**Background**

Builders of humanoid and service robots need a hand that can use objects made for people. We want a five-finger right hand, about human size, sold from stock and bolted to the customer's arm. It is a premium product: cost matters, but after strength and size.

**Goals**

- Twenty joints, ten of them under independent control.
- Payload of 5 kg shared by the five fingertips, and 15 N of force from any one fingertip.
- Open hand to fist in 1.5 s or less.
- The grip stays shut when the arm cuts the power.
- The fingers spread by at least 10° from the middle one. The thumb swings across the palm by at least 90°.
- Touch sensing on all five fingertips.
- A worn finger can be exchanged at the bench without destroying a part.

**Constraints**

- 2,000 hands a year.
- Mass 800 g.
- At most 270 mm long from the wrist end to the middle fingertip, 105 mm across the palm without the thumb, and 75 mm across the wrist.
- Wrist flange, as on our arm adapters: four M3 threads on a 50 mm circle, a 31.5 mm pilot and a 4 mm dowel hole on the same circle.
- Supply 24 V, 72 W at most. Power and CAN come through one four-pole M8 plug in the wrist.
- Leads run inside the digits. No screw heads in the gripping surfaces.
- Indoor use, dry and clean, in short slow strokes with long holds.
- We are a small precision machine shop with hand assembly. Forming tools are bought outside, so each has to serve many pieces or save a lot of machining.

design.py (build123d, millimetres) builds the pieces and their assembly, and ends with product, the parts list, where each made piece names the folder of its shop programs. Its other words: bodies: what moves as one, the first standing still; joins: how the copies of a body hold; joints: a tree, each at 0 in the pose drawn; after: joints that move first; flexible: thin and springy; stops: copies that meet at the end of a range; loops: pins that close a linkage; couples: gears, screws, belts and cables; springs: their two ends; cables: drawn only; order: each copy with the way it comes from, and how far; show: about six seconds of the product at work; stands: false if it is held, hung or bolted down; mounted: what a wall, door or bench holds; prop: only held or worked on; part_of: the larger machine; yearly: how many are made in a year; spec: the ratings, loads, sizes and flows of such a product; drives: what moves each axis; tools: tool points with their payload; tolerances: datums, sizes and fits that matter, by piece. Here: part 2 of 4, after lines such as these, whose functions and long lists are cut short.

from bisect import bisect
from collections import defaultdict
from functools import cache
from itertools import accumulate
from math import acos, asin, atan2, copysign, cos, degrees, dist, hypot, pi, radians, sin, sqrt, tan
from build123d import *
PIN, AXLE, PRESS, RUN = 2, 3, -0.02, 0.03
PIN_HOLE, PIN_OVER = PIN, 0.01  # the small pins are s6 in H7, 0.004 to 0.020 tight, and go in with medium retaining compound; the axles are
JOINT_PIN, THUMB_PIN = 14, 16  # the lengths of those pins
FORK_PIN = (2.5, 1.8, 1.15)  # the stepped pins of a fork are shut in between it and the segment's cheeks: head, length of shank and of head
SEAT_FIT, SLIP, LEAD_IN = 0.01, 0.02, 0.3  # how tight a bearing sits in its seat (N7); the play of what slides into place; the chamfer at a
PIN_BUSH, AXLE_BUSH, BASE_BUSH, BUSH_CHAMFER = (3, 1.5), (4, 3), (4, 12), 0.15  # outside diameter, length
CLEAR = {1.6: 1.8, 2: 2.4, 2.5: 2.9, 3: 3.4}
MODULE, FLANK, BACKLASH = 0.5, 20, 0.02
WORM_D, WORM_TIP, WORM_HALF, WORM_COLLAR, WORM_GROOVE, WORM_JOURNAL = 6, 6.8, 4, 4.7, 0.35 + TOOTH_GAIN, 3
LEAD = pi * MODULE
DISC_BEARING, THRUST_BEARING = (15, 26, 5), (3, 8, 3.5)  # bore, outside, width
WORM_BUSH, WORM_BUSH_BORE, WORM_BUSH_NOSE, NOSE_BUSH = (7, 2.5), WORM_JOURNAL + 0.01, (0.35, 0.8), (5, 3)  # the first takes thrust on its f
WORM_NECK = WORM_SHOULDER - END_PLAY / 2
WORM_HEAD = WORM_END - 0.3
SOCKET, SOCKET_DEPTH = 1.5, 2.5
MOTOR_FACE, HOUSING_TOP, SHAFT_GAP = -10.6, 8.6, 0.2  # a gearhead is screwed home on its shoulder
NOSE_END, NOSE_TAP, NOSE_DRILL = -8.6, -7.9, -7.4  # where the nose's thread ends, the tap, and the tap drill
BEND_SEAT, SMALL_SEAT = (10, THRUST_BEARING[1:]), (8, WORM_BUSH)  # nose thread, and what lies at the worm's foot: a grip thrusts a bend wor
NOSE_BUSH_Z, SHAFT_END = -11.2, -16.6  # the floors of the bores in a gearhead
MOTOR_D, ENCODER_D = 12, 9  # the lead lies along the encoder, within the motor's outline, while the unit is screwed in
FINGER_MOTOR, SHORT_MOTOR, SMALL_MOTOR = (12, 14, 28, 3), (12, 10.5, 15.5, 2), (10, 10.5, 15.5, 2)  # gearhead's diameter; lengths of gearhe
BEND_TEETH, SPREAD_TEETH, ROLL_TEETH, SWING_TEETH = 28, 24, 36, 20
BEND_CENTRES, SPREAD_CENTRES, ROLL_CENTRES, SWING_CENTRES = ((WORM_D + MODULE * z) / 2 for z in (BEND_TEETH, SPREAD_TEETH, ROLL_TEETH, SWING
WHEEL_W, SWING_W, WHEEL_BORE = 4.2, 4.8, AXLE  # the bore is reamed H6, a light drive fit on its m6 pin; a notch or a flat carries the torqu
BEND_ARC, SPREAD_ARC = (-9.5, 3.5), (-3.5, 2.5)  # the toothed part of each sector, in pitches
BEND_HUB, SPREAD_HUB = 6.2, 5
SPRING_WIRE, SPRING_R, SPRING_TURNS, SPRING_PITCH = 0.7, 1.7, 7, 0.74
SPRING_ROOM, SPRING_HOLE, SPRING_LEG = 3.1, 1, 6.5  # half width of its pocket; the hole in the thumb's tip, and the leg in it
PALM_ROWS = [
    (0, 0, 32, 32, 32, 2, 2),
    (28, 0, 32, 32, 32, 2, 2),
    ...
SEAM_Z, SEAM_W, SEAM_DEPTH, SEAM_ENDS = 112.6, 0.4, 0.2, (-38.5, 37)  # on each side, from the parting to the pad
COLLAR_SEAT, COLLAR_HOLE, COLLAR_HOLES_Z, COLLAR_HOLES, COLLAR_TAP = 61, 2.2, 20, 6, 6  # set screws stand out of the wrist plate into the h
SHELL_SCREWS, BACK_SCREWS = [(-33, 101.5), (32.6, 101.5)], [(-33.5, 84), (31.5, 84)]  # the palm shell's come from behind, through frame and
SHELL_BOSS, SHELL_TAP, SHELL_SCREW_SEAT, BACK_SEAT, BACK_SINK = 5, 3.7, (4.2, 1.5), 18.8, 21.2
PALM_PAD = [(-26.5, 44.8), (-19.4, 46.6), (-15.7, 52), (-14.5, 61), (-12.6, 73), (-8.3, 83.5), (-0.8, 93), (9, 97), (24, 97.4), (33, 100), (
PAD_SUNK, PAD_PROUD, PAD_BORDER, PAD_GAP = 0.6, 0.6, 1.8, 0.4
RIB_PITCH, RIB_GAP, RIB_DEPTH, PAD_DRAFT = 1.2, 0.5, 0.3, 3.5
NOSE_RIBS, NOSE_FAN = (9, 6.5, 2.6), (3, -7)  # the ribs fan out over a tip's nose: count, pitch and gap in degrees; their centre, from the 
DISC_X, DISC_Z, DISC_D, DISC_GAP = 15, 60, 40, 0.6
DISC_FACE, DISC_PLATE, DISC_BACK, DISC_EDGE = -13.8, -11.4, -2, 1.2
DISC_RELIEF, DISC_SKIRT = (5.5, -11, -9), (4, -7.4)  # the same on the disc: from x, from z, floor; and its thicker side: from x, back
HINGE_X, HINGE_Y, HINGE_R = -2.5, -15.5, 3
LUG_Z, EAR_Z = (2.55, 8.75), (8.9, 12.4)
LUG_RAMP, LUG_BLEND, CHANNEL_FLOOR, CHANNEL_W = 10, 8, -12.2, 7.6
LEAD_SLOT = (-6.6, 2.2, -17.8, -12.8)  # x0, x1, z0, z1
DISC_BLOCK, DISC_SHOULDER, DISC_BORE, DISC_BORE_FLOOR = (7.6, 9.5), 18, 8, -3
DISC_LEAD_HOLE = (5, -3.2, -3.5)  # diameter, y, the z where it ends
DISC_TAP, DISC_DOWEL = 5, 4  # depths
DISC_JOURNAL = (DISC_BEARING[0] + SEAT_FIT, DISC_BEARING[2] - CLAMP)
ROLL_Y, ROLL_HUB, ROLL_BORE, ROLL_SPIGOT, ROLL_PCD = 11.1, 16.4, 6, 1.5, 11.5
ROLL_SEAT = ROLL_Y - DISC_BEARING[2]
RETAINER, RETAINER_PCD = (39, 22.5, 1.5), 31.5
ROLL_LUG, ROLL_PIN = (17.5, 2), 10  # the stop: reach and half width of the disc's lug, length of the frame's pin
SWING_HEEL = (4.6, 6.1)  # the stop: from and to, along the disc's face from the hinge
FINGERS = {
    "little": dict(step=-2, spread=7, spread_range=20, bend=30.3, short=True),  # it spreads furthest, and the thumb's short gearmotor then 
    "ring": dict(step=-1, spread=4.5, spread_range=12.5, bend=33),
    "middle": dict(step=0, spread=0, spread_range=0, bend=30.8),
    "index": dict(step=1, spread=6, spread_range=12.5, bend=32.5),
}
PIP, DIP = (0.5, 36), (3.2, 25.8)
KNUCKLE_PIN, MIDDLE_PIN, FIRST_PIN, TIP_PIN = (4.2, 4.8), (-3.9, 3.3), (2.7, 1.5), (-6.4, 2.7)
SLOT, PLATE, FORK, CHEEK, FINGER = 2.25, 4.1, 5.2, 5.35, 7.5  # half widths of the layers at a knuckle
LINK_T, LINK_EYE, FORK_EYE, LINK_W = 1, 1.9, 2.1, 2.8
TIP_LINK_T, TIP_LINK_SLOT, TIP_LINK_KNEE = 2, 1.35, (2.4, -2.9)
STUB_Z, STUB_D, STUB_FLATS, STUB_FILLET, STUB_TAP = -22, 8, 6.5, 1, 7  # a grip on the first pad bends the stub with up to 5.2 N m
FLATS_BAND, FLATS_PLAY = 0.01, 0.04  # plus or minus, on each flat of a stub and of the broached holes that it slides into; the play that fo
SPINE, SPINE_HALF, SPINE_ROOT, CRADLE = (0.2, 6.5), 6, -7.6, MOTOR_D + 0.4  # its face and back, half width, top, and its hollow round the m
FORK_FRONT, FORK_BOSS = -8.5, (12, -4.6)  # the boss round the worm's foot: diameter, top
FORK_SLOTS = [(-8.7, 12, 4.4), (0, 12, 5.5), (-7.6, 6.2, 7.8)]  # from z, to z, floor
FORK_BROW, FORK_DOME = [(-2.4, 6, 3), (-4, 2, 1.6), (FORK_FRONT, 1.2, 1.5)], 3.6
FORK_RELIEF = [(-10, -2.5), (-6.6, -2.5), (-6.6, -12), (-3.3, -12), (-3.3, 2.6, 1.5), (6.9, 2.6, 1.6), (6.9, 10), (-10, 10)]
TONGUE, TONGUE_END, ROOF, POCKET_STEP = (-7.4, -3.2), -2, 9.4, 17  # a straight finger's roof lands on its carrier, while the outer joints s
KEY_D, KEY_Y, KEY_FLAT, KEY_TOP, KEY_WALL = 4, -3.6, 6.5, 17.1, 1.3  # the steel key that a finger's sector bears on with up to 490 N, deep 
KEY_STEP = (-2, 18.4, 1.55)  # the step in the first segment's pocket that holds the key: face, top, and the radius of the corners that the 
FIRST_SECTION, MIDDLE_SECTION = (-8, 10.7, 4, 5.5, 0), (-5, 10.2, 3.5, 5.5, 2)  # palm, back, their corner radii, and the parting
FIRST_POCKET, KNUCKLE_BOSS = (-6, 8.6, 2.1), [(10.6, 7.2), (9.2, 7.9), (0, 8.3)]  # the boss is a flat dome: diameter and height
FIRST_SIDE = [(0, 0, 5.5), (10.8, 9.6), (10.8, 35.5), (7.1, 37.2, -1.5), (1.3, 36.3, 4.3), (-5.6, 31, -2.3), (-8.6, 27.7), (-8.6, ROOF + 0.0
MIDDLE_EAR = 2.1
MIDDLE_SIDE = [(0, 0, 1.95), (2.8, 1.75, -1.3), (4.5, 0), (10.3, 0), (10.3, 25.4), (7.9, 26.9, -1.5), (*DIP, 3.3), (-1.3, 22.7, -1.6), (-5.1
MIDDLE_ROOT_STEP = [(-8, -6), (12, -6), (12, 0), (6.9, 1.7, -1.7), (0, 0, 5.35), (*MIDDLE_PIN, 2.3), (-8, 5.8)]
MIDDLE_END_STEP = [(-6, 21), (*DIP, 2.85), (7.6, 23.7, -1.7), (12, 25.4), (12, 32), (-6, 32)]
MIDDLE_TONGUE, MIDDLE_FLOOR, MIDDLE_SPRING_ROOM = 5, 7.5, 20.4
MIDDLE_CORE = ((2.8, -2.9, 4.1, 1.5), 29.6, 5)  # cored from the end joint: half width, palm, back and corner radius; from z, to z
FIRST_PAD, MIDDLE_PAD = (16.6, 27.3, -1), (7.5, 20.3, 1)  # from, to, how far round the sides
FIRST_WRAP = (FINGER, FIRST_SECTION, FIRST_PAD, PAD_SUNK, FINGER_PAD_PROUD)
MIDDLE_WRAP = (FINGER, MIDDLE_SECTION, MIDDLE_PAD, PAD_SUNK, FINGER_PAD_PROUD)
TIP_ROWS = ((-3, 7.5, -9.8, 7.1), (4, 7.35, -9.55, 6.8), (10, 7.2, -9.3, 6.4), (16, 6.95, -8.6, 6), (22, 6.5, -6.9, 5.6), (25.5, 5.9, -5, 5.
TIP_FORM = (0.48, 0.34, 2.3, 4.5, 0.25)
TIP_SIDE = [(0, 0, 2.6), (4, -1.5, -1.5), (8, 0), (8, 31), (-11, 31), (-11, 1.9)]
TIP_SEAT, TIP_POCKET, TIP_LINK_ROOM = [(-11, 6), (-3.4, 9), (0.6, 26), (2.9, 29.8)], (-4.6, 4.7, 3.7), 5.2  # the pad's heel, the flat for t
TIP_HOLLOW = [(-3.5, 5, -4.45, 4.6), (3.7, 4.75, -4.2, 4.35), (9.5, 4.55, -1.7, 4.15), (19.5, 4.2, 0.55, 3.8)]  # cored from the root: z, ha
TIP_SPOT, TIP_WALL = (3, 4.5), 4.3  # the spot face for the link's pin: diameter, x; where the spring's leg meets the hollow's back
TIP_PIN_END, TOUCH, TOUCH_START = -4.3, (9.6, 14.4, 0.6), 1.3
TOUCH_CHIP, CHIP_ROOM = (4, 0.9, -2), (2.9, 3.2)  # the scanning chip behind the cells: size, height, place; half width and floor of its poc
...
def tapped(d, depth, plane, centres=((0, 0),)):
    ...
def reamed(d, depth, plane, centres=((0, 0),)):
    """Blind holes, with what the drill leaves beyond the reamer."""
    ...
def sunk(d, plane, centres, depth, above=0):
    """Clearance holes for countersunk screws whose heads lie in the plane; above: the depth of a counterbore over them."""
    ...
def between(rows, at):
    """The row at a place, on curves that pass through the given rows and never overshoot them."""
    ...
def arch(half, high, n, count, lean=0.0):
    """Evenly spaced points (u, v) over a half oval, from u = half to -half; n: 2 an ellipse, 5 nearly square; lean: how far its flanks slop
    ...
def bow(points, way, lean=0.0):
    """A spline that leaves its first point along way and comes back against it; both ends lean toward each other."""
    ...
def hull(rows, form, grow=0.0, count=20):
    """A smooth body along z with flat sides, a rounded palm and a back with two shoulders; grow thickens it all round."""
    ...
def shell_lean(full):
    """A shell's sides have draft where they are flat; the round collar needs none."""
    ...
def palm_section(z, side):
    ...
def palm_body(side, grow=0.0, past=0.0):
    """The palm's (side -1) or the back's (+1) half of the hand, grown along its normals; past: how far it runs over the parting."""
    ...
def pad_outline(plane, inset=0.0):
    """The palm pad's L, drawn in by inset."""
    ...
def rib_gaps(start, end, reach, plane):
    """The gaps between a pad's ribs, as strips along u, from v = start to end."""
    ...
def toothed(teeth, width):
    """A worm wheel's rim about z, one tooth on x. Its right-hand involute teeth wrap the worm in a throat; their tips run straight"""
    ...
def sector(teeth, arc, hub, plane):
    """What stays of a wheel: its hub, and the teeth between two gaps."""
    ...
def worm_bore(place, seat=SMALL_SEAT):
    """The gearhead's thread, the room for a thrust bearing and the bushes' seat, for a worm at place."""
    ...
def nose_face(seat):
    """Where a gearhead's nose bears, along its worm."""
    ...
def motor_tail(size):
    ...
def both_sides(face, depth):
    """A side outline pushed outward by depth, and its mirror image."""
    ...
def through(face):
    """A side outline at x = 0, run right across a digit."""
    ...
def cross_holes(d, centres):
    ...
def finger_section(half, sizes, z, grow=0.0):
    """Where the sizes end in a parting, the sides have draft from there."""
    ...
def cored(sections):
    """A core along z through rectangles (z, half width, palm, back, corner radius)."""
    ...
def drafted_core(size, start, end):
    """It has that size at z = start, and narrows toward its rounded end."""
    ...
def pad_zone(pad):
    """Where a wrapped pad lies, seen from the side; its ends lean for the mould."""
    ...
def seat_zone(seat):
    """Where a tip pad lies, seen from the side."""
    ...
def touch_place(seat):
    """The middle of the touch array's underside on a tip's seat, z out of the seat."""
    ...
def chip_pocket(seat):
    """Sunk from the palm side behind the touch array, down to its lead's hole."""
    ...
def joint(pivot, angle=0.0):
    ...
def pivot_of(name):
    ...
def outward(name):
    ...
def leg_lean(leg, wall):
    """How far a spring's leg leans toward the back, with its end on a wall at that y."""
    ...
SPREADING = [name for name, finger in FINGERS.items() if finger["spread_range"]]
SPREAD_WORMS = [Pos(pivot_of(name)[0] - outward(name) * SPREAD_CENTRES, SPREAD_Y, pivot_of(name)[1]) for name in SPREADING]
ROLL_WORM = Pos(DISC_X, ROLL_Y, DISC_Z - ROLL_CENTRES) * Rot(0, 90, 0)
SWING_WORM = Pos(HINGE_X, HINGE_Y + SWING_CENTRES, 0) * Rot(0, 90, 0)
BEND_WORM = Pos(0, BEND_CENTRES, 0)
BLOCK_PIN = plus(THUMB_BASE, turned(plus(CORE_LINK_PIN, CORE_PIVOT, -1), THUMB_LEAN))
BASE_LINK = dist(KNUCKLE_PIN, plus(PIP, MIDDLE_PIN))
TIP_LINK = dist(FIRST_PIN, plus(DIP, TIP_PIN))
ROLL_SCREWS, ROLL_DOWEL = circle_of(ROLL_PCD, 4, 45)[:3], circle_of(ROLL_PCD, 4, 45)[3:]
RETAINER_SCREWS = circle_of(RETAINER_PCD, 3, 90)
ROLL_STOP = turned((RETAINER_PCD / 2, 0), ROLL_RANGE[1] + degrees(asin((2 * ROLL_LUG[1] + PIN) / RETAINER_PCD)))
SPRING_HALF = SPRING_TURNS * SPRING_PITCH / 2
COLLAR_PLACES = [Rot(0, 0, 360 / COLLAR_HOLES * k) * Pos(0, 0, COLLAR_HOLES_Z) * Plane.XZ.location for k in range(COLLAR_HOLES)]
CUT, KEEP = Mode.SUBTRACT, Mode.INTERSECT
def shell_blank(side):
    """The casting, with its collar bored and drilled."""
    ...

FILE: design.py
def seam_line(side):
    """The floor of the seam, from the parting round to the pad on the little finger's side (-1) or the thumb's."""
    row = [Vector(p) for p in palm_section(SEAM_Z, -1)][::side]
    inward = [Vector(0, 0, -side).cross(b - a).normalized() for a, b in zip([row[0] + Vector(0, 3, 0), *row], row[1:])]
    return [tuple(p + n * SEAM_DEPTH)[:2] for p, n, q in zip(row, inward, [row[0], *row]) if side * (q.X - SEAM_ENDS[side > 0]) > 0]


def seam(side):
    line = seam_line(side)
    corners = [line[-1], plus(line[-1], (side * 8, -8)), (side * 55, 1), (line[0][0], 1), line[0]]
    return level(SEAM_Z) * Face(Wire([Edge.make_spline(line), *(Edge.make_line(a, b) for a, b in zip(corners, corners[1:]))]))


def make_palm_shell():
    with BuildPart() as shell:
        add(shell_blank(-1))
        add(tapped(2, SHELL_TAP, behind(-BAR_T), swapped(SHELL_SCREWS)), mode=CUT)
    return shell.part


def make_back_shell():
    with BuildPart() as shell:
        add(shell_blank(1))
        add(sunk(2, behind(BACK_SINK), swapped(BACK_SCREWS), 6, above=6), mode=CUT)
    return shell.part


def pad_crown(z, grow):
    """The pad's face across the palm at z, from the thumb's side."""
    _, centre, half, palm, _, full, _ = between(PALM_ROWS, z)
    return bow([(centre + u, -v, z) for u, v in arch(half + grow, palm + grow, full, 16, shell_lean(full))], (0, -1, 0))


def palm_gap(z, x0, x1):
    """The gap between two ribs of the palm pad."""
    _, centre, half, palm, _, full, _ = between(PALM_ROWS, z + RIB_GAP / 2)
    grow = PAD_PROUD - RIB_DEPTH
    crown = arch(half + grow, palm + grow, full, 200, shell_lean(full))[::-1]
    floor = [(x, -between(crown, x - centre)[1], z) for x in (x0 + (x1 - x0) * k / 10 for k in range(11))]
    corners = [floor[-1], (x1, -35, z), (x0, -35, z), floor[0]]
    return Solid.extrude(Face(Wire([Edge.make_spline(floor), *(Edge.make_line(a, b) for a, b in zip(corners, corners[1:]))])), (0, 0, RIB_GAP))


@cache
def palm_pad_face():
    """The pad's ribbed face and edge, solid behind."""
    low, high = min(z for _, z in PALM_PAD), max(z for _, z in PALM_PAD)
    field = pad_outline(front(0), PAD_BORDER)
    gaps = [(strip & field).bounding_box() for strip in rib_gaps(low + PAD_BORDER + 0.6, high - PAD_BORDER - 0.6, 60, front(0))]
    crowns = [pad_crown(low - 3 + (high - low + 6) * k / 8, PAD_PROUD) for k in range(9)]
    with BuildPart() as pad:
        extrude(pad_outline(front(-5)), 30)
        add(Solid.make_loft([Wire([crown, Edge.make_line(crown @ 1, crown @ 0)]) for crown in crowns]), mode=KEEP)
        add([palm_gap(gap.min.Z, gap.min.X, gap.max.X) for gap in gaps], mode=CUT)
    return pad.part


def make_palm_pad():
    with BuildPart() as pad:
        add(palm_pad_face())
        add(palm_body(-1, -PAD_SUNK), mode=CUT)
    return pad.part


def rib_room():
    """What lies between the frame's ribs."""
    (x0, z0), (x1, z1), start = *FRAME_SIDES, FOOT[1] - 1.15 * RIB_W
    return [(-start, 0), (start, 0), (start, FOOT[3]), (x1 - RIB_W, z1 + 0.8, 5), (x1 - RIB_W, 130), (x0 + RIB_W, 130), (x0 + RIB_W, z0 + 0.8, 5), (-start, FOOT[3])]


def make_palm_frame():
    """The ribbed plate that carries disc, knuckle bar, board and back shell"""
    centre, roll_z, (high, end) = [(DISC_X, DISC_Z)], DISC_Z - ROLL_CENTRES, FRONT_RIB
    ribs = outline(FRAME_OUTLINE, front(0)) - outline(rib_room(), front(0))
    with BuildPart() as frame:
        extrude(outline(FRAME_OUTLINE, front(FRAME_T)), FRAME_T)
        for window in FRAME_WINDOWS:
            extrude(oblong(*window, front(FRAME_T), 3.5), FRAME_T, mode=CUT)
        extrude(ribs, RIB_TOP, dir=(0, 1, 0))
        extrude(ribs & oblong(-50, 0, FOOT[3], end, front(0)), high, dir=(0, -1, 0))
        extrude(oblong(-50, -FOOT[1], roll_z - MOTOR_GAP, roll_z + MOTOR_GAP, front(ROLL_Y - MOTOR_GAP)), -RIB_TOP, mode=CUT)
        for (edge, _), (x, z) in zip(FRAME_SIDES, BACK_SCREWS):
            extrude(oblong(edge, x, z - POST / 2, z + POST / 2, front(RIB_TOP)), RIB_TOP)
        for side, (x, z) in zip((-1, 1), BOARD_HOLES):
            extrude(oblong(side * FOOT[0], side * FOOT[1], WRIST_Z[1], FOOT[3], front(FOOT[2])), FOOT[2])
            extrude(oblong(x - POST / 2, x + POST / 2, WRIST_Z[1], z, front(FOOT[2])), FOOT[2])
        extrude(rounds(POST, BOARD_HOLES, front(POST_TOP)), POST_TOP)
        extrude(rounds(POST, BACK_SCREWS, front(BACK_SEAT)), BACK_SEAT)
        extrude(rounds(FRAME_BOSS[0], centre, front(FRAME_BOSS[1])), FRAME_BOSS[1])
        extrude(outline(FRAME_OUTLINE, front(0)) & oblong(DISC_X, 50, FOOT[3], DISC_Z + FRAME_BOSS[0] / 2, front(0)), FRAME_BOSS[1], dir=(0, 1, 0))
        extrude(oblong(DISC_X + MOTOR_FACE, DISC_X + HOUSING_TOP, roll_z - 5, roll_z + 5, front(ROLL_Y + 5)), ROLL_Y + 5)
        add(stepped([(DISC_BEARING[1] - SEAT_FIT, DISC_BEARING[2]), (RETAINER[1], FRAME_BOSS[1]), (WHEEL_ROOM, POST_TOP)], front(0), centre), mode=CUT)
        add(worm_bore(ROLL_WORM), mode=CUT)
        add(spun([(0, 0), (DISC_BEARING[1] + 2 * LEAD_IN, 0), (DISC_BEARING[1] - 2 * LEAD_IN, -2 * LEAD_IN), (0, -2 * LEAD_IN)], front(0), centre), mode=CUT)
        extrude(rounds(2, [plus(centre[0], p) for p in RETAINER_SCREWS], front(FRAME_BOSS[1])), FRAME_BOSS[1], mode=CUT)
        extrude(rounds(2.5, BAR_SCREWS, front(FRAME_T)), FRAME_T, mode=CUT)
        extrude(rounds(PIN_HOLE, [*BAR_DOWELS, plus(centre[0], ROLL_STOP)], front(FRAME_BOSS[1])), FRAME_BOSS[1], mode=CUT)
        for x, _, z in (worm.position for worm in SPREAD_WORMS):
            extrude(oblong(x - MOTOR_GROOVE[0], x + MOTOR_GROOVE[0], z + motor_tail(SMALL_MOTOR) - 2, FRAME_TOP + 5, front(MOTOR_GROOVE[1]), 3.1), MOTOR_GROOVE[1], mode=CUT)
        add(tapped(2, POST_TAP, behind(POST_TOP), swapped(BOARD_HOLES)) + tapped(2, POST_TAP, behind(BACK_SEAT), swapped(BACK_SCREWS)), mode=CUT)
        add(stepped([(SHELL_SCREW_SEAT[0], RIB_TOP - SHELL_SCREW_SEAT[1]), (CLEAR[2], RIB_TOP)], behind(RIB_TOP), swapped(SHELL_SCREWS)), mode=CUT)
        add(tapped(3, FOOT_TAP, level(WRIST_Z[1]).reverse(), [(x, -y) for x, y in FOOT_SCREWS]), mode=CUT)
    return frame.part


def bar_outline():
    """The knuckle bar from the palm: a tab at each end and between the motors, a step under each knuckle."""
    (x0, z0), (x1, z1), (x2, z2), (x3, z3) = map(pivot_of, FINGERS)
    eye, gap = BAR_EYE, MOTOR_D / 2 + 0.6
    corners = [(x0 - eye, BAR_FOOT, 3)]
    for worm, before, after in zip(SPREAD_WORMS, (BAR_FOOT, BAR_TAB, BAR_MIDDLE_TAB), (BAR_TAB, BAR_MIDDLE_TAB, BAR_FOOT)):
        x, _, z = worm.position
        corners += [(x - gap, before, 2), (x - gap, z + MOTOR_FACE, 1.6), (x + gap, z + MOTOR_FACE, 1.6), (x + gap, after, 2)]
    return corners + [(x3 + eye, BAR_FOOT, 3), (x3 + eye, z3 + HOUSING_TOP, eye), (x2 + 8, z3 + HOUSING_TOP, 3), (x2 + 4, z2 + eye, 3), (x2 - 4, z2 + eye, 3), (x2 - 8, z1 + HOUSING_TOP, 3),
                      (x1 - 4, z1 + HOUSING_TOP, 3), (x1 - 8, z0 + HOUSING_TOP, 3), (x0 - eye, z0 + HOUSING_TOP, eye)]


def make_knuckle_bar():
    """Carries the four fingers and the three spread drives; the middle finger is clamped on a web in place of a sector"""
    pivots, middle, (seat, length), (rear, fore) = [pivot_of(name) for name in SPREADING], [pivot_of("middle")], SPREAD_BUSH, SECTOR_FACES
    with BuildPart() as bar:
        extrude(outline(bar_outline(), front(0)), BAR_T)
        add(stepped([(seat, length - BUSH_FACE), (BAR_SHOULDER, BAR_T)], behind(0), swapped(pivots)), mode=CUT)
        add(stepped([(seat, length)], front(-BAR_T), pivots), mode=CUT)
        add(lead_in(seat, behind(0), swapped(pivots)) + lead_in(seat, front(-BAR_T), pivots), mode=CUT)
        for name, (x, z), worm in zip(SPREADING, pivots, SPREAD_WORMS):
            out, (lug, start, high) = outward(name), BAR_LUG
            extrude(oblong(x - out * SPINE_HALF, x - out * (SPINE_HALF + lug), z + start, z + HOUSING_TOP - 1, front(high), 0.5), high)
            for reach, floor in BAR_SLOTS:
                extrude(oblong(x + out * reach, x - out * BAR_SLOT_END, SPREAD_Y - BAR_SLOT, SPREAD_Y + BAR_SLOT, level(z - floor), 1.3), 20, mode=CUT)
            add(worm_bore(worm), mode=CUT)
        add(stepped([(seat, -BUSH_FACE), (JOURNAL, -rear)], behind(0), swapped(middle)), mode=CUT)
        add(stepped([(JOURNAL, BAR_T + fore)], front(-BAR_T), middle), mode=CUT)
        add(lead_in(JOURNAL, behind(BUSH_FACE), swapped(middle)) + lead_in(JOURNAL, front(-BAR_T), middle), mode=CUT)
        extrude(Pos(middle[0][0], 0, middle[0][1]) * stub_section(front(0)), BAR_T, mode=CUT)
        add(stepped([(BAR_COUNTERBORE, BAR_T + BAR_SEAT), (CLEAR[2.5], BAR_T)], front(-BAR_T), BAR_SCREWS), mode=CUT)
        extrude(rounds(PIN + RUN, BAR_DOWELS, front(0)), BAR_T, mode=CUT)
        extrude(rounds(CLEAR[2], SHELL_SCREWS, front(0)), BAR_T, mode=CUT)
    return bar.part


def make_stub_sleeve():
    """A finger's rear journal, from the spine along z; its bore clears the stub's fillet"""
    d, length = JOURNAL - SLIP, SPINE[0] - SECTOR_FACES[0]
    with BuildPart() as sleeve:
        add(spun([(STUB_D, SLEEVE_MOUTH), (STUB_D + 2 * SLEEVE_MOUTH, 0), (JOURNAL_FLANGE, 0), (JOURNAL_FLANGE, SLEEVE_FLANGE), (d, SLEEVE_FLANGE), (d, length - LEAD_IN), (d - LEAD_IN, length), (STUB_D, length)]))
    return sleeve.part


def make_stub_cap():
    """A finger's front journal, from its screw's head along z"""
    d, length = JOURNAL - SLIP, SECTOR_FACES[1] - CAP_FACE
    with BuildPart() as cap:
        add(spun([(0, 0), (JOURNAL_FLANGE, 0), (JOURNAL_FLANGE, CAP_FLANGE), (d, CAP_FLANGE), (d, length - LEAD_IN), (d - LEAD_IN, length), (0, length)]))
        add(stepped([(STUB_D, length - CAP_FLOOR)], level(length)), mode=CUT)
        add(sunk(3, level(0).reverse(), [(0, 0)], CAP_FLOOR), mode=CUT)
    return cap.part


def make_wrist_plate():
    """Closes the collar, and takes the arm's adapter one way round"""
    (low, high), (pilot, depth) = WRIST_Z, WRIST_PILOT
    with BuildPart() as plate:
        add(spun([(PLUG, low + depth), (pilot, low + depth), (pilot, low + 0.4), (pilot + 0.8, low), (WRIST_D - 1, low), (WRIST_D, low + 0.5), (WRIST_D, high - 0.5), (WRIST_D - 1, high), (PLUG, high)]))
        extrude(rounds(3, circle_of(WRIST_PCD, 4, 45), level(low)), high - low, mode=CUT)
        extrude(rounds(WRIST_DOWEL, [(WRIST_PCD / 2, 0)], level(low)), high - low, mode=CUT)
        add(lead_in(WRIST_DOWEL, level(low).reverse(), [(WRIST_PCD / 2, 0)]), mode=CUT)
        add(sunk(3, level(low).reverse(), [(x, -y) for x, y in FOOT_SCREWS], high - low), mode=CUT)
        for place in COLLAR_PLACES:
            add(tapped(2, COLLAR_TAP, Plane(place).offset(WRIST_D / 2)), mode=CUT)
    return plate.part


def make_main_board():
    """x and y of the board are the hand's -x and z"""
    with BuildPart() as board:
        extrude(outline([(-x, *rest) for x, *rest in BOARD_OUTLINE]), BOARD_T)
        extrude(rounds(CLEAR[2], [(-x, z) for x, z in BOARD_HOLES]), BOARD_T, mode=CUT)
    return board.part


# ---------------------------------------------------------------- drives
def make_worm():
    """Single start, right hand, with a hexagon socket for the gearhead's shaft"""
    tip, root, journal = WORM_TIP / 2, WORM_D / 2 - 1.25 * MODULE, WORM_JOURNAL - SLIP
    mouth = WORM_GROOVE / 2 + (tip + 0.1 - root) * tan(radians(FLANK))
    turn = Solid.sweep(outline([(root, -WORM_GROOVE / 2), (tip + 0.1, -mouth), (tip + 0.1, mouth), (root, WORM_GROOVE / 2)], Plane.XZ), Edge.make_helix(LEAD, LEAD, WORM_D / 2), is_frenet=True)
    head, foot = ([(0, end), (journal - 0.4, end), (journal, end - 0.2), (journal, WORM_NECK), (WORM_COLLAR, WORM_NECK), (WORM_COLLAR, WORM_HALF), (2 * tip, WORM_HALF)] for end in (WORM_HEAD, -MOTOR_FACE))
    with BuildPart() as worm:
        add(Rot(0, 0, 90) * spun([*head, *[(d, -z) for d, z in foot[::-1]]])[0])
        for k in range(-3, 3):
            add(Pos(0, 0, k * LEAD) * turn, mode=CUT)
        extrude(hexagon(SOCKET, level(MOTOR_FACE)), SOCKET_DEPTH, mode=CUT)
        extrude(rounds(SOCKET - 0.05, [(0, 0)], level(MOTOR_FACE)), SOCKET_DEPTH + 1, mode=CUT)
    return worm.part


def make_worm_bush():
    """It slides into its seat over retaining compound, nose first; the chamfer at its heel clears the roll wheel's teeth"""
    (d, length), (taper, nose), bore = WORM_BUSH, WORM_BUSH_NOSE, WORM_BUSH_BORE
    with BuildPart() as bush:
        add(spun([(bore, 0), (d - SLIP - 2 * LEAD_IN, 0), (d - SLIP, LEAD_IN), (d - SLIP, length - nose), (d - SLIP - 2 * taper, length), (bore, length)]))
    return bush.part


def make_bend_sector():
    """Its notch takes a finger's key, or the tongue of the thumb's middle segment."""
    with BuildPart() as wheel:
        add(toothed(BEND_TEETH, WHEEL_W))
        extrude(sector(BEND_TEETH, BEND_ARC, BEND_HUB, Plane.XY), WHEEL_W, both=True, mode=KEEP)
        extrude(outline([(-10, TONGUE_END), (TONGUE[1], TONGUE_END, 1.5), (TONGUE[1], 10), (-10, 10)]), WHEEL_W, both=True, mode=CUT)
        Hole(WHEEL_BORE / 2)
    return wheel.part


def make_spread_sector():
    """Clamped on the flats of a carrier's stub, which comes in from below"""
    with BuildPart() as wheel:
        add(toothed(SPREAD_TEETH, WHEEL_W))
        extrude(sector(SPREAD_TEETH, SPREAD_ARC, SPREAD_HUB, Plane.XY), WHEEL_W, both=True, mode=KEEP)
        extrude(stub_section(Plane.XY), WHEEL_W, both=True, mode=CUT)
        add(lead_in(STUB_D, level(-WHEEL_W / 2).reverse()), mode=CUT)
    return wheel.part


def make_swing_wheel():
    """Its flat bears on the hinge block's web."""
    with BuildPart() as wheel:
        add(toothed(SWING_TEETH, SWING_W))
        extrude(oblong(WEB, 10, -10, 10), SWING_W, both=True, mode=CUT)
        Hole(WHEEL_BORE / 2)
    return wheel.part

def make_roll_wheel():
    """Clamps the disc in its bearing; z toward the palm"""
    with BuildPart() as wheel:
        add(toothed(ROLL_TEETH, WHEEL_W))
        add(spun([(0, 0), (ROLL_HUB, 0), (ROLL_HUB, ROLL_SEAT), (DISC_BORE - RUN, ROLL_SEAT), (DISC_BORE - RUN, ROLL_SEAT + ROLL_SPIGOT - 0.3), (DISC_BORE - 0.6, ROLL_SEAT + ROLL_SPIGOT), (0, ROLL_SEAT + ROLL_SPIGOT)]))
        Hole(ROLL_BORE / 2)
        add(stepped([(3.3, WHEEL_W), (CLEAR[1.6], 12)], level(-WHEEL_W / 2).reverse(), [(u, -v) for u, v in ROLL_SCREWS]), mode=CUT)
        with Locations(ROLL_DOWEL):
            Hole((PIN + RUN) / 2)
    return wheel.part


def make_gearmotor(size, seat):
    """Threaded nose, planetary gearhead, coreless motor and encoder; the worm's foot reaches into the nose, at a bend into a bush."""
    (d, gearhead, _, encoder), (nose, (ring, _)) = size, seat
    face, gear, tail, end = MOTOR_FACE, MOTOR_FACE - gearhead, motor_tail(size), nose_face(seat)
    bore, floor = NOSE_BUSH[0] - PRESS + SLIP if seat == BEND_SEAT else WORM_JOURNAL + 0.4, NOSE_BUSH_Z
    with BuildPart() as case:
        add(spun([(0, SHAFT_END), (2.54, SHAFT_END), (2.54, floor), (bore, floor), (bore, end), (ring - 0.1, end), (ring - 0.1, NOSE_END), (nose, NOSE_END), (nose, face), (d, face),
                  (d, gear + 0.3), (d - 0.6, gear), (MOTOR_D, gear - 0.3), (MOTOR_D, tail + encoder), (ENCODER_D, tail + encoder), (ENCODER_D, tail, 0.5), (0, tail)]))
    return case.part


def make_gearmotor_shaft():
    with BuildPart() as shaft:
        extrude(rounds(2.5, [(0, 0)], level(SHAFT_END + 0.02)), MOTOR_FACE - SHAFT_GAP - SHAFT_END - 0.02)
        extrude(hexagon(SOCKET - RUN, level(MOTOR_FACE - SHAFT_GAP)), SOCKET_DEPTH)
    return shaft.part


def make_thrust_washer(turning):
    """A washer of the thrust bearing, which stands on z = 0; the row of balls is a ridge on the one that turns"""
    bore, outside, width = THRUST_BEARING
    mean, thick, half, groove = (bore + outside) / 2, 1, 1.2, 0.8
    if turning:
        corners = [(bore, width), (bore, width - thick), (mean - half, width - thick), (mean - half, groove + RUN), (mean + half, groove + RUN), (mean + half, width - thick), (outside - 0.2, width - thick), (outside - 0.2, width)]
    else:
        corners = [(bore + 0.2, 0), (outside, 0), (outside, thick), (mean + half + 2 * RUN, thick), (mean + half + 2 * RUN, groove), (mean - half - 2 * RUN, groove), (mean - half - 2 * RUN, thick), (bore + 0.2, thick)]
    with BuildPart() as washer:
        add(spun(corners))
    return washer.part


def make_ring(size, inner):
    """A ring of a bearing, from z = 0; the row of balls or rollers is a ridge on the inner one"""
    bore, outside, width = size
    mean, row, ease = (bore + outside) / 2, (outside - bore) / 5, 0.03 * (not inner)
    land = mean - 0.8 * row if inner else mean + 0.8 * row
    race = [(land, 0), (land, width * 0.3 - ease / 2), (mean + 1.3 * row + ease, width * 0.3 - ease / 2), (mean + 1.3 * row + ease, width * 0.7 + ease / 2), (land, width * 0.7 + ease / 2), (land, width)]
    with BuildPart() as ring:
        add(spun([(bore if inner else outside, 0), *race, (bore if inner else outside, width)]))
    return ring.part


def make_bush(bore, size, play=RUN):
    """Its outside is r6; it is ordered by the bore that it has once pressed in."""
    (d, length), c = size, BUSH_CHAMFER
    with BuildPart() as bush:
        add(spun([(bore + play, 0), (d - PRESS - 2 * c, 0), (d - PRESS, c), (d - PRESS, length - c), (d - PRESS - 2 * c, length), (bore + play, length)]))
    return bush.part


def spring_legs(leg, _, wall, angle):
    """How far the first leg leans toward the back, and the free end and the root of each leg; x along the pin, the segment along -z."""
    lean = leg_lean(leg, wall)
    return lean, *((x, *turned((SPRING_R, z), a)) for x, a, length in ((-SPRING_HALF, lean, -leg), (SPRING_HALF, angle, SPRING_LEG)) for z in (length, 0))


def make_spring(*sizes):
    (_, *ends), r = spring_legs(*sizes), SPRING_WIRE / 2
    inner, outer, half = 2 * (SPRING_R - r - 0.01), 2 * (SPRING_R + r + 0.01), SPRING_HALF + r + 0.01
    with BuildPart() as spring:
        add(spun([(inner, -half), (outer, -half), (outer, half), (inner, half)], across(0)))
        for end, root in zip(ends[::2], ends[1::2]):
            extrude(rounds(SPRING_WIRE, [(0, 0)], Plane(root, z_dir=Vector(end) - Vector(root))), dist(end, root))
    return spring.part


def make_sleeve(bore, d, length):
    """Tube as it lies in its hole, drawn in over a film of adhesive"""
    with BuildPart() as sleeve:
        add(spun([(bore, 0), (d - RUN, 0), (d - RUN, length), (bore, length)]))
    return sleeve.part


# ---------------------------------------------------------------- fingers
def fork_side(top, corner):
    """The worm's housing with the knuckle's fork before it."""
    back = BEND_CENTRES + FORK + (not corner)
    return outline([(FORK_FRONT, MOTOR_FACE), (back, MOTOR_FACE), (back, top, *[corner] * bool(corner)), (3, top, 3), *FORK_BROW], across(0))


def fork_head(top):
    with BuildPart() as head:
        extrude(fork_side(top, 2), FORK, both=True)
        extrude(oblong(-FORK, FORK, FORK_FRONT - 1, BEND_CENTRES + FORK, level(0), 0, FORK - 0.2), 15, both=True, mode=KEEP)
    return head.part


def fork_cuts(half):
    """The stepped slot for the sector, the worm's bore, and the holes for bushes and link pins."""
    slots = [Solid.extrude(oblong(-SLOT, SLOT, low, high, front(floor), 1.55), (0, -20, 0)) for low, high, floor in FORK_SLOTS]
    mouths = [cone for one in lead_in(AXLE_BUSH[0], across(half)) for cone in (one, one.mirror(Plane.YZ))]
    mouths += [cone for x in (PLATE, -PLATE) for cone in pin_mouths(x, [KNUCKLE_PIN])]
    return [*slots, *mouths, *worm_bore(BEND_WORM, BEND_SEAT), *cross_holes(AXLE_BUSH[0], [(0, 0)]), *cross_holes(PIN_HOLE, [KNUCKLE_PIN])]


def make_finger_carrier():
    """Fork, domed worm housing and motor seat; the stub on its spine is the spread axle, and the sector turns it by its flats. It is cut from 7075, as a casting wouldn't bear the stub's load."""
    pivot, d, (face, back) = [(0, STUB_Z)], STUB_D - SLIP, SPINE
    with BuildPart() as stub:
        add(spun([(0, -back), (2 * SPINE_HALF, -back), (2 * SPINE_HALF, -face), (d, -face, STUB_FILLET), (d, -STUB_END - LEAD_IN), (d - 2 * LEAD_IN, -STUB_END), (0, -STUB_END)], front(0), pivot))
        add(both_sides(oblong(STUB_END, STUB_STEP, STUB_Z - d, STUB_Z + d, across((STUB_FLATS - FLATS_PLAY) / 2)), d), mode=CUT)
    with BuildPart() as dome:
        add(spun([(0, -15), (2 * FORK, -15), (2 * FORK, ROOF, FORK_DOME), (0, ROOF)], centres=[(0, BEND_CENTRES)]))
        extrude(oblong(-FORK, FORK, -15, ROOF, front(BEND_CENTRES), 0, FORK_DOME), 20)
    with BuildPart() as carrier:
        extrude(fork_side(ROOF, 0), FORK, both=True)
        add(dome.part, mode=KEEP)
        extrude(rounds(FORK_BOSS[0], [(0, BEND_CENTRES)], level(MOTOR_FACE)), FORK_BOSS[1] - MOTOR_FACE)
        extrude(oblong(-SPINE_HALF, SPINE_HALF, STUB_Z, MOTOR_FACE, front(back)), back - face)
        extrude(oblong(-SPINE_HALF, SPINE_HALF, face, BEND_CENTRES, level(MOTOR_FACE)), SPINE_ROOT - MOTOR_FACE)
        add(stub.part)
        extrude(rounds(CRADLE, [(0, BEND_CENTRES)], level(MOTOR_FACE)), -20, mode=CUT)
        add(both_sides(outline(FORK_RELIEF, across(PLATE)), 3), mode=CUT)
        for cut in fork_cuts(FORK):
            add(cut, mode=CUT)
        add(tapped(3, STUB_TAP, front(STUB_END), pivot), mode=CUT)
    return carrier.part


def knuckle_cuts(pocket, step, *bosses):
    """The gap between a segment's cheeks, and the pocket that the links run in; near the roof its front is the step's face, and goes round the bosses."""
    (palm, back, r), (face, top, corner) = pocket, step
    corners = [(side * (CHEEK - k), y, k) for side, y, k in ((1, face + corner, corner), (1, back - r, r), (-1, back - r, r), (-1, face + corner, corner))]
    return [Solid.extrude(oblong(-CHEEK, CHEEK, -15, 15, level(ROOF)), (0, 0, -20)),
            Solid.extrude(belt([*corners, *bosses], level(ROOF)), (0, 0, 40)),
            Solid.extrude(oblong(-CHEEK, CHEEK, palm, back, level(top), r), (0, 0, 40))]


def pad_recess(half, section, pad):
    with BuildPart() as recess:
        add(through(pad_zone(pad)))
        extrude(finger_section(half, section, 0, -PAD_SUNK), 40, mode=CUT)
    return recess.part


@cache
def first_skin():
    """The first segment's outside, as it is cast."""
    with BuildPart() as skin:
        extrude(finger_section(FINGER, FIRST_SECTION, -10), 55)
        add(through(belt(FIRST_SIDE, across(0))), mode=KEEP)
        add(spun([*[(d, -x) for d, x in KNUCKLE_BOSS[::-1]], *KNUCKLE_BOSS], across(0)))
        add(pad_recess(FINGER, FIRST_SECTION, FIRST_PAD), mode=CUT)
    return skin.part


def make_first_segment():
    """The fork stands in the open window between its cheeks."""
    with BuildPart() as segment:
        add(first_skin())
        for cut in knuckle_cuts(FIRST_POCKET, KEY_STEP, (0, KEY_Y, -KEY_D / 2 - KEY_WALL)):
            add(cut, mode=CUT)
        add(reamed(KEY_D + RUN, KEY_TOP - ROOF, level(ROOF).reverse(), [(0, -KEY_Y)]), mode=CUT)
        add([*cross_holes(AXLE + PRESS, [(0, 0)]), *cross_holes(PIN_BUSH[0], [PIP]), pin_seat(FINGER, plus(PIP, FIRST_PIN), JOINT_PIN)], mode=CUT)
        add(pin_mouths(FINGER, [plus(PIP, FIRST_PIN)]), mode=CUT)
    return segment.part


def make_drive_key():
    """Bonded in the first segment's roof, it reaches down into the sector's notch, on which its flat settles before the compound cures."""
    face = TONGUE[1]
    with BuildPart() as key:
        extrude(rounds(KEY_D, [(0, KEY_Y)], level(TONGUE_END)), KEY_TOP - TONGUE_END)
        add(through(outline([(-8, TONGUE_END), (face, TONGUE_END, 1.55), (face, KEY_FLAT), (0, KEY_FLAT), (0, KEY_TOP), (-8, KEY_TOP)], across(0))), mode=KEEP)
    return key.part


@cache
def middle_skin():
    """The middle segment's outside as it is cast, but for its ends."""
    with BuildPart() as skin:
        extrude(finger_section(FINGER, MIDDLE_SECTION, -5), 40)
        add(pad_recess(FINGER, MIDDLE_SECTION, MIDDLE_PAD), mode=CUT)
    return skin.part


def make_middle_segment():
    with BuildPart() as segment:
        add(middle_skin())
        add(through(belt(MIDDLE_SIDE, across(0))), mode=KEEP)
        extrude(belt([(0, 0, MIDDLE_SIDE[0][2]), (MIDDLE_SECTION[0] + 1, 7), (*MIDDLE_PIN, MIDDLE_EAR)], across(0)), PLATE, both=True)
        add(both_sides(belt(MIDDLE_ROOT_STEP, across(PLATE)), 5), mode=CUT)
        add(both_sides(belt(MIDDLE_END_STEP, across(MIDDLE_TONGUE)), 5), mode=CUT)
        add(drafted_core(*MIDDLE_CORE), mode=CUT)
        extrude(oblong(-TIP_LINK_SLOT, TIP_LINK_SLOT, -8, MIDDLE_FLOOR, level(-5)), 40, mode=CUT)
        extrude(oblong(-SPRING_ROOM, SPRING_ROOM, MIDDLE_SPRING_ROOM, 40, front(MIDDLE_FLOOR), 1.3), 15, mode=CUT)
        extrude(rounds(TOUCH_HOLE, [MIDDLE_LEAD], level(MIDDLE_LEAD_END)), -30, mode=CUT)
        add(cross_holes(PIN_HOLE, [(0, 0), MIDDLE_PIN]) + cross_holes(PIN_BUSH[0], [DIP]), mode=CUT)
        add(pin_mouths(PLATE, [(0, 0), MIDDLE_PIN]), mode=CUT)
    return segment.part


@cache
def tip_skin():
    """The tip's outside as it is cast, with the seat of its pad."""
    with BuildPart() as skin:
        add(hull(TIP_ROWS, TIP_FORM))
        add(through(belt(TIP_SIDE, across(0))), mode=KEEP)
        add(through(seat_zone(TIP_SEAT)), mode=CUT)
    return skin.part


def tip_hollow():
    return cored([(*section, 1.5) for section in TIP_HOLLOW])


def make_finger_tip():
    """A thimble, with a window for the touch array's chip; the array's adhesive beds its lead there."""
    (palm, back, depth), half, (d, x) = TIP_POCKET, MIDDLE_TONGUE + 0.15, TIP_SPOT
    with BuildPart() as tip:
        add(tip_skin())
        add(tip_hollow(), mode=CUT)
        extrude(oblong(-half, half, -12, 12, level(0.1)), -5, mode=CUT)
        extrude(oblong(-half, half, palm, back, level(depth), 1.3), -8, mode=CUT)
        extrude(oblong(-TIP_LINK_SLOT, TIP_LINK_SLOT, -12, -1, level(TIP_LINK_ROOM), 1.3), -7, mode=CUT)
        add(chip_pocket(TIP_SEAT), mode=CUT)
        add(pin_seat(FINGER, (0, 0), JOINT_PIN), mode=CUT)
        add(pin_mouths(FINGER, [(0, 0)]), mode=CUT)
        extrude(rounds(d, [TIP_PIN], across(x)), FINGER, mode=CUT)
        add(reamed(PIN_HOLE, x - TIP_PIN_END, across(x), [TIP_PIN]), mode=CUT)
    return tip.part


def make_link(length, thickness, knee=None, on_fork=False):
    """A flat link along x from one eye to the other; knee: where it bows round what lies in its way."""
    eyes, half = [(FORK_EYE, FORK_PIN[0]) if on_fork else (LINK_EYE, PIN), (LINK_EYE, PIN)], LINK_W / 2
    path = [(0, 0), *[knee] * bool(knee), (length, 0)]
    with BuildPart() as link:
        for a, b in zip(path, path[1:]):
            extrude(belt([(*a, half), (*b, half)]), thickness / 2, both=True)
        for (eye, pin), at in zip(eyes, (path[0], path[-1])):
            extrude(rounds(2 * eye, [at]), thickness / 2, both=True)
            with Locations(at):
                Hole((pin + RUN) / 2)
    return link.part


def make_base_link():
    return make_link(BASE_LINK, LINK_T, on_fork=True)


def make_tip_link():
    return make_link(TIP_LINK, TIP_LINK_T, TIP_LINK_KNEE)


def wrapped_pad_face(half, section, pad, proud):
    """A pad that wraps a segment's palm side, solid inside."""
    start, end, reach = pad
    with BuildPart() as gaps:
        extrude(Sketch(rib_gaps(start + 0.9, end - 0.9, 15, front(reach - 1))), 15)
        extrude(finger_section(half, section, 0, proud - RIB_DEPTH), 40, mode=CUT)
    with BuildPart() as face:
        extrude(finger_section(half, section, 0, proud), 40)
        add(through(pad_zone(pad)), mode=KEEP)
        add(gaps.part, mode=CUT)
    return face.part


def wrapped_pad(half, section, pad, sunk_by, proud):
    with BuildPart() as part:
        add(wrapped_pad_face(half, section, pad, proud))
        extrude(finger_section(half, section, 0, -sunk_by), 40, mode=CUT)
    return part.part


def make_first_pad():
    return wrapped_pad(*FIRST_WRAP)


def make_middle_pad():
    return wrapped_pad(*MIDDLE_WRAP)


def tip_pad_face(rows, form, seat):
    """The ribbed bulb of a tip."""
    heel, *_, toe = seat
    margin, centre, (count, pitch, gap) = [plus(p, (-0.9, 0.5)) for p in seat], plus(toe, NOSE_FAN), NOSE_RIBS
    with BuildPart() as gaps:
        extrude(Sketch(rib_gaps(heel[1] + 3, centre[1] - RIB_GAP, 15, across(-15))), 30)
        for k in range(count):
            add(through(outline([plus(centre, turned((-r, 0), -pitch * k - a)) for r, a in ((2, 0), (20, 0), (20, gap), (2, gap))], across(0))))
        add(through(seat_zone(margin)), mode=KEEP)
        add(Pos(0, 0, -0.2) * hull(rows, form, -RIB_DEPTH), mode=CUT)
    with BuildPart() as pad:
        add(hull(rows, form))
        add(through(seat_zone(seat)), mode=KEEP)
        add(gaps.part, mode=CUT)
    return pad.part


def tip_pad(rows, form, seat):
    """The bulb, with room for the touch array."""
    with BuildPart() as pad:
        add(tip_pad_face(rows, form, seat))
        add(touch_place(seat) * touch_cells(), mode=CUT)
    return pad.part


def make_tip_pad():
    return tip_pad(TIP_ROWS, TIP_FORM, TIP_SEAT)


def touch_cells():
    w, length, thick = TOUCH
    return Solid.extrude(oblong(-w / 2, w / 2, -length / 2, length / 2, r=1, r1=3.5), (0, 0, thick))


def make_touch_array():
    """A thin board with the cells on its face and the chip that scans them behind."""
    size, high, y = TOUCH_CHIP
    with BuildPart() as array:
        add(touch_cells())
        extrude(oblong(-size / 2, size / 2, y - size / 2, y + size / 2), -high)
    return array.part


# ---------------------------------------------------------------- thumb
def make_thumb_disc():
    """Face, hinge lugs, swing worm housing and hollow journal."""
    x0, x1, worm_y, (journal, end) = HINGE_X + MOTOR_FACE, DISC_BLOCK[0], HINGE_Y + SWING_CENTRES, DISC_JOURNAL
    lug = [(HINGE_X - LUG_RAMP - 1, DISC_PLATE), (HINGE_X - LUG_RAMP - 1, DISC_FACE), (HINGE_X - LUG_RAMP, DISC_FACE - LUG_BLEND, -LUG_BLEND), (HINGE_X, HINGE_Y, HINGE_R), (HINGE_X + HINGE_R, DISC_PLATE)]
    with BuildPart() as disc:
        add(spun([(0, -DISC_FACE), (DISC_D, -DISC_FACE, DISC_EDGE), (DISC_D, -DISC_SKIRT[1]), (0, -DISC_SKIRT[1])], front(0)))
        extrude(oblong(-DISC_D, DISC_SKIRT[0], -DISC_D, DISC_D, front(DISC_PLATE)), -10, mode=CUT)
        extrude(oblong(x0, x1, -DISC_BLOCK[1], DISC_BLOCK[1], front(DISC_BACK), 3), DISC_BACK - DISC_PLATE)
        add(spun([(0, -DISC_PLATE), (DISC_SHOULDER, -DISC_PLATE), (DISC_SHOULDER, 0), (journal, 0), (journal, LEAD_IN - end), (journal - 2 * LEAD_IN, -end), (0, -end)], front(0)))
        extrude(oblong(0, ROLL_LUG[0], -ROLL_LUG[1], ROLL_LUG[1], front(DISC_BACK), 0.5), DISC_BACK - DISC_PLATE)
        extrude(oblong(DISC_RELIEF[0], DISC_D + 10, DISC_RELIEF[1], DISC_D + 10, front(DISC_RELIEF[2]), 4), 10, mode=CUT)
        extrude(belt(lug), LUG_Z[1], both=True)
        extrude(oblong(HINGE_X - CHANNEL_W / 2, HINGE_X + CHANNEL_W / 2, LUG_Z[1], DISC_D, front(CHANNEL_FLOOR)), 10, mode=CUT)
        extrude(oblong(HINGE_X - CHANNEL_W / 2, HINGE_X + CHANNEL_W / 2, LEAD_SLOT[3] - 2, -LUG_Z[1], front(CHANNEL_FLOOR)), 10, mode=CUT)
        extrude(oblong(*LEAD_SLOT, front(DISC_PLATE), 1.55), 10, mode=CUT)
        extrude(oblong(HINGE_X - LUG_RAMP - 1, HINGE_X, -LUG_Z[0], LUG_Z[0], front(DISC_FACE)), 10, mode=CUT)
        extrude(oblong(HINGE_X + NOSE_TAP, HINGE_X + 6.5, -LUG_Z[0], LUG_Z[0], front(worm_y - 4.4), 1.55), 10, mode=CUT)
        extrude(oblong(HINGE_X - 5.4, HINGE_X + 5.4, -LUG_Z[0], LUG_Z[0], front(worm_y - 2), 1.55), 10, mode=CUT)
        add(stepped([(SMALL_MOTOR[0] + 0.4, 10)], Plane(SWING_WORM * Pos(0, 0, MOTOR_FACE - 10) * Rot(180, 0, 0))), mode=CUT)
        add(worm_bore(SWING_WORM), mode=CUT)
        extrude(rounds(AXLE_BUSH[0], [(HINGE_X, HINGE_Y)]), LUG_Z[1], both=True, mode=CUT)
        add(stepped([(DISC_BORE, DISC_BEARING[2] - DISC_BORE_FLOOR)], behind(DISC_BEARING[2])), mode=CUT)
        extrude(rounds(DISC_LEAD_HOLE[0], [(0, DISC_LEAD_HOLE[1])], level(DISC_LEAD_HOLE[2])), -DISC_BLOCK[1], mode=CUT)
        add(tapped(1.6, DISC_TAP, behind(end), swapped(ROLL_SCREWS)), mode=CUT)
        add(reamed(PIN_HOLE, DISC_DOWEL, behind(end), swapped(ROLL_DOWEL)), mode=CUT)
    return disc.part


def make_bearing_retainer():
    """Keeps the disc bearing's outer ring in its seat"""
    outside, bore, thick = RETAINER
    with BuildPart() as ring:
        add(spun([(bore, 0), (outside, 0), (outside, thick), (bore, thick)]))
        add(sunk(2, level(thick), RETAINER_SCREWS, thick), mode=CUT)
        with Locations(ROLL_STOP):
            Hole(CLEAR[2] / 2)
    return ring.part


def make_hinge_block():
    """Swings on the disc's lugs, and carries the thumb's base pivot and the pin of its base links; its heel lands on the disc's face."""
    heel = [turned((x, DISC_FACE - HINGE_Y), 90 + SWING_RANGE[0]) for x in SWING_HEEL[::-1]]
    with BuildPart() as block:
        add(through(outline(BLOCK_SIDE, across(0))))
        extrude(belt([*BLOCK_PLAN, *heel, BLOCK_NECK]), 15, both=True, mode=KEEP)
        extrude(oblong(-10, 10, -5, WEB), EAR_Z[0], both=True, mode=CUT)
        Hole((AXLE + PRESS) / 2)
        with Locations(BLOCK_LEAD_HOLE[1]):
            Hole(BLOCK_LEAD_HOLE[0] / 2)
        add(cross_holes(AXLE_BUSH[0], [THUMB_BASE]) + cross_holes(PIN_HOLE, [BLOCK_PIN]), mode=CUT)
        add(lead_in(AXLE_BUSH[0], across(THUMB_OFFSET + PLATE), [THUMB_BASE]) + lead_in(AXLE, level(EAR_Z[1])) + pin_mouths(THUMB_OFFSET + PLATE, [BLOCK_PIN]), mode=CUT)
    return block.part


def make_thumb_core():
    """The finger's fork and worm housing on two rails that reach down to the base pivot"""
    (inner, outer), notch = RAIL, CLIP[0] / 2 + 1.6
    with BuildPart() as core:
        extrude(belt(RAIL_SIDE, across(0)), outer, both=True)
        extrude(oblong(-inner, inner, -60, MOTOR_FACE, front(0), 1.55), 20, both=True, mode=CUT)
        extrude(rounds(MOTOR_D + 0.2, [(0, BEND_CENTRES)], level(MOTOR_FACE)), -5, mode=CUT)
        add(fork_head(HOUSING_TOP))
        extrude(oblong(*CORE_HORN[:2], HOUSING_TOP, 15, across(0)), CORE_HORN[2], both=True)
        add(Rot(THUMB_MIDDLE + THUMB_RANGE[0], 0, 0) * through(belt(THUMB_SIDE, across(0)) & oblong(5, 15, 12, 20, across(0))), mode=CUT)
        extrude(oblong(BEND_CENTRES, CORE_EAR[0], MOTOR_FACE, CORE_EAR[1], across(0)), CORE_EAR[2], both=True)
        add(both_sides(outline(CORE_RELIEF, across(PLATE)), FORK - PLATE), mode=CUT)
        for cut in fork_cuts(PLATE):
            add(cut, mode=CUT)
        add(both_sides(oblong(*CLIP_NOTCH[:2], CLIP_Z - notch, CLIP_Z + notch, across(outer - CLIP_NOTCH[2]), 1.55), 2), mode=CUT)
        add(cross_holes(AXLE + PRESS, [CORE_PIVOT]) + cross_holes(1.6, COVER_SCREWS[1:]), mode=CUT)
        for hole in tapped(1.6, CORE_TAP, across(CORE_EAR[2]), COVER_SCREWS[:1]):
            add([hole, hole.mirror(Plane.YZ)], mode=CUT)
    return core.part


def lid_zone(gap=0.0):
    """Where the lid lies, seen from the side: under the pad, and in a band up to the cap."""
    (y, z), pad = LID_BAND, outline(COVER_PAD, across(0))
    return Pos(0, -gap, gap) * (pad + oblong(COVER_PAD[0][0], y, z, 0, across(0)))

def make_thumb_cover():
    """Back and sides in one piece, with a rolled lip; it comes over the core from behind."""
    (y, z), half = COVER_SCREWS[0], COVER_BORE / 2
    holes = [*(stepped([(COVER_BORE, 15 - seat), (CLEAR[1.6], 10)], across(15), [at])[0] for seat, at in zip(COVER_SEATS, COVER_SCREWS)),
             Solid.extrude(oblong(y, 22, z - half, z + half, across(COVER_SEATS[0])), (8, 0, 0)),
             *spun([(0, COVER_TAIL[1]), (COVER_TAIL[2], COVER_SEATS[0]), (0, COVER_SEATS[0])], across(0), [(COVER_TAIL[0], z)])]
    with BuildPart() as cover:
        add(hull(COVER_ROWS, COVER_FORM))
        add(through(belt(COVER_OPENING, across(0))), mode=CUT)
        add(through(lid_zone()), mode=CUT)
        for width, low, high, floor in COVER_POCKETS:
            extrude(oblong(-width, width, low, high, front(floor), 1.6), 35, mode=CUT)
        for hole in holes:
            add([hole, hole.mirror(Plane.YZ)], mode=CUT)
        add(cross_holes(COVER_BORE, [CORE_PIVOT]), mode=CUT)
    return cover.part


def lid_outline():
    return lid_zone(LID_GAP) - belt(COVER_OPENING, across(0))


def lid_skin():
    """The lid's outside, sunk where the pad lies."""
    with BuildPart() as recess:
        add(through(outline(COVER_PAD, across(0))))
        add(hull(COVER_ROWS, COVER_FORM, -PAD_SUNK), mode=CUT)
    with BuildPart() as skin:
        add(hull(COVER_ROWS, COVER_FORM))
        add(through(lid_outline()), mode=KEEP)
        add(recess.part, mode=CUT)
    return skin.part


def clip_band():
    """The width of a clip, and of the window before it, narrows toward the barb."""
    half, lean = CLIP[0] / 2, tan(radians(CLIP_TAPER))
    return through(outline([(y, CLIP_Z + side * (half - lean * y)) for y, side in ((-15, -1), (10, -1), (10, 1), (-15, 1))], across(0)))


def clip_face():
    """A clip's inner side, from before the lid to its barb, which has a return of 50 degrees."""
    x, start, barb = RAIL[1] + 0.05, CLIP_NOTCH[0] - 0.05, CLIP[2]
    return [(x + (start + 15) * tan(radians(LID_DRAFT)), -15), (x, start), (x - barb, start + barb / tan(radians(50)))]


def lid_fittings():
    """Two clips with a lead-in of 20 degrees, and two ribs for the plug; they reach into the lid's wall."""
    (_, (x, start), (barb, crest)), thick, (root, free), (rib, pitch) = clip_face(), CLIP[1], CLIP_ROOT, LID_RIB
    tip = crest + 0.3 + CLIP[2] / tan(radians(20))
    corners = [(x, root), (x + 2, -5), (x + 1.9, free), (x + thick + 0.15, free), (x + thick, tip), (x, tip), (barb + 0.02, crest + 0.3), (barb, crest), (x - 0.2, start)]
    clip = Solid.extrude(outline(corners, level(-40)), (0, 0, 40)) & clip_band()
    seat, z = THUMB_PLUG_AT[1] - THUMB_PLUG[1] / 2, THUMB_PLUG_AT[2]
    return [clip, clip.mirror(Plane.YZ), *(Solid.extrude(oblong(-5, 5, -10.8, seat, level(z + side * pitch / 2 - rib / 2)), (0, 0, rib)) for side in (-1, 1))]


def lid_windows():
    """The mould's pins pass through them to form the barbs."""
    face, x = clip_face(), RAIL[1] - CLIP_WINDOW
    pin = Solid.extrude(outline([(x, -15), *face, (x + 1, face[-1][1])], level(-40)), (0, 0, 40)) & clip_band()
    return [pin, pin.mirror(Plane.YZ)]


def make_thumb_lid():
    """Closes the cover on the palm side, under the pad, and clips to the core's rails"""
    with BuildPart() as lid:
        add(lid_skin())
        add(hull(COVER_ROWS, COVER_FORM, -PAD_SUNK - LID_WALL), mode=CUT)
        add(lid_fittings())
        add(lid_windows(), mode=CUT)
    return lid.part


@cache
def cover_pad_face():
    """The pad on the thumb's first segment, solid inside; its ribs run at a slant."""
    (y0, _), (_, z0, _), _, (_, z1, _), (y1, _) = COVER_PAD
    field = outline([(y0, z0 + 1), (-2.8, z0 + 1, 3), (-1, -14.8, 7), (-9.3, z1 - 1), (y1, z1 - 1)], across(0))
    with BuildPart() as gaps:
        extrude(Sketch(rib_gaps(-12, 13, 30, Plane(joint((-6, -20), 90 + COVER_RIBS) * across(-15).location))), 30)
        add(through(field), mode=KEEP)
        add(hull(COVER_ROWS, COVER_FORM, PAD_PROUD - RIB_DEPTH), mode=CUT)
    with BuildPart() as pad:
        add(hull(COVER_ROWS, COVER_FORM, PAD_PROUD))
        add(through(outline(COVER_PAD, across(0))), mode=KEEP)
        add(gaps.part, mode=CUT)
    return pad.part


def make_thumb_base_pad():
    with BuildPart() as pad:
        add(cover_pad_face())
        add(hull(COVER_ROWS, COVER_FORM, -PAD_SUNK), mode=CUT)
    return pad.part


def make_thumb_segment():
    """The middle one of the three, with the two round caps."""
    d, half = THUMB_CAP
    with BuildPart() as segment:
        loft([finger_section(THUMB_W, sizes, z) for z, sizes in THUMB_SECTIONS.items()], ruled=True)
        add(through(belt(THUMB_SIDE, across(0))), mode=KEEP)
        add(spun([(0, -half), (d - 1.2, -half), (d, 0.6 - half), (d, half - 0.6), (d - 1.2, half), (0, half)], across(0)))
        for cut in knuckle_cuts(THUMB_POCKET, (TONGUE[1], POCKET_STEP, THUMB_POCKET[2])):
            add(cut, mode=CUT)
        extrude(outline([(TONGUE[0], TONGUE_END), (TONGUE[1], TONGUE_END, 1.7), (TONGUE[1], ROOF), (TONGUE[0], ROOF)], across(0)), WHEEL_W / 2, both=True)
        add(stepped([(AXLE + PRESS, 2 * half)], across(half)), mode=CUT)
        add(both_sides(belt(THUMB_END_STEP, across(THUMB_EAR)), 5), mode=CUT)
        for seat in stepped([CAP_PLUG, (CAP_RELIEF[0], CAP_PLUG[1] + CAP_RELIEF[1])], across(THUMB_CAP[1])):
            add([seat, seat.mirror(Plane.YZ)], mode=CUT)
        add(cross_holes(PIN_HOLE, [CAP_PIN]) + cross_holes(PIN_BUSH[0], [THUMB_IP]), mode=CUT)
        add(pin_mouths(THUMB_CAP[1], [CAP_PIN]) + pin_mouths(-THUMB_CAP[1], [CAP_PIN]), mode=CUT)
    return segment.part


def make_axle_cap():
    d, thick = CAP_PLUG
    with BuildPart() as cap:
        add(spun([(0, 0), (d - 0.4, 0), (d + 0.02, 0.2), (d + 0.02, thick - 0.6), (d - 0.9, thick - 0.6), (d - 0.9, thick), (0, thick)]))
    return cap.part
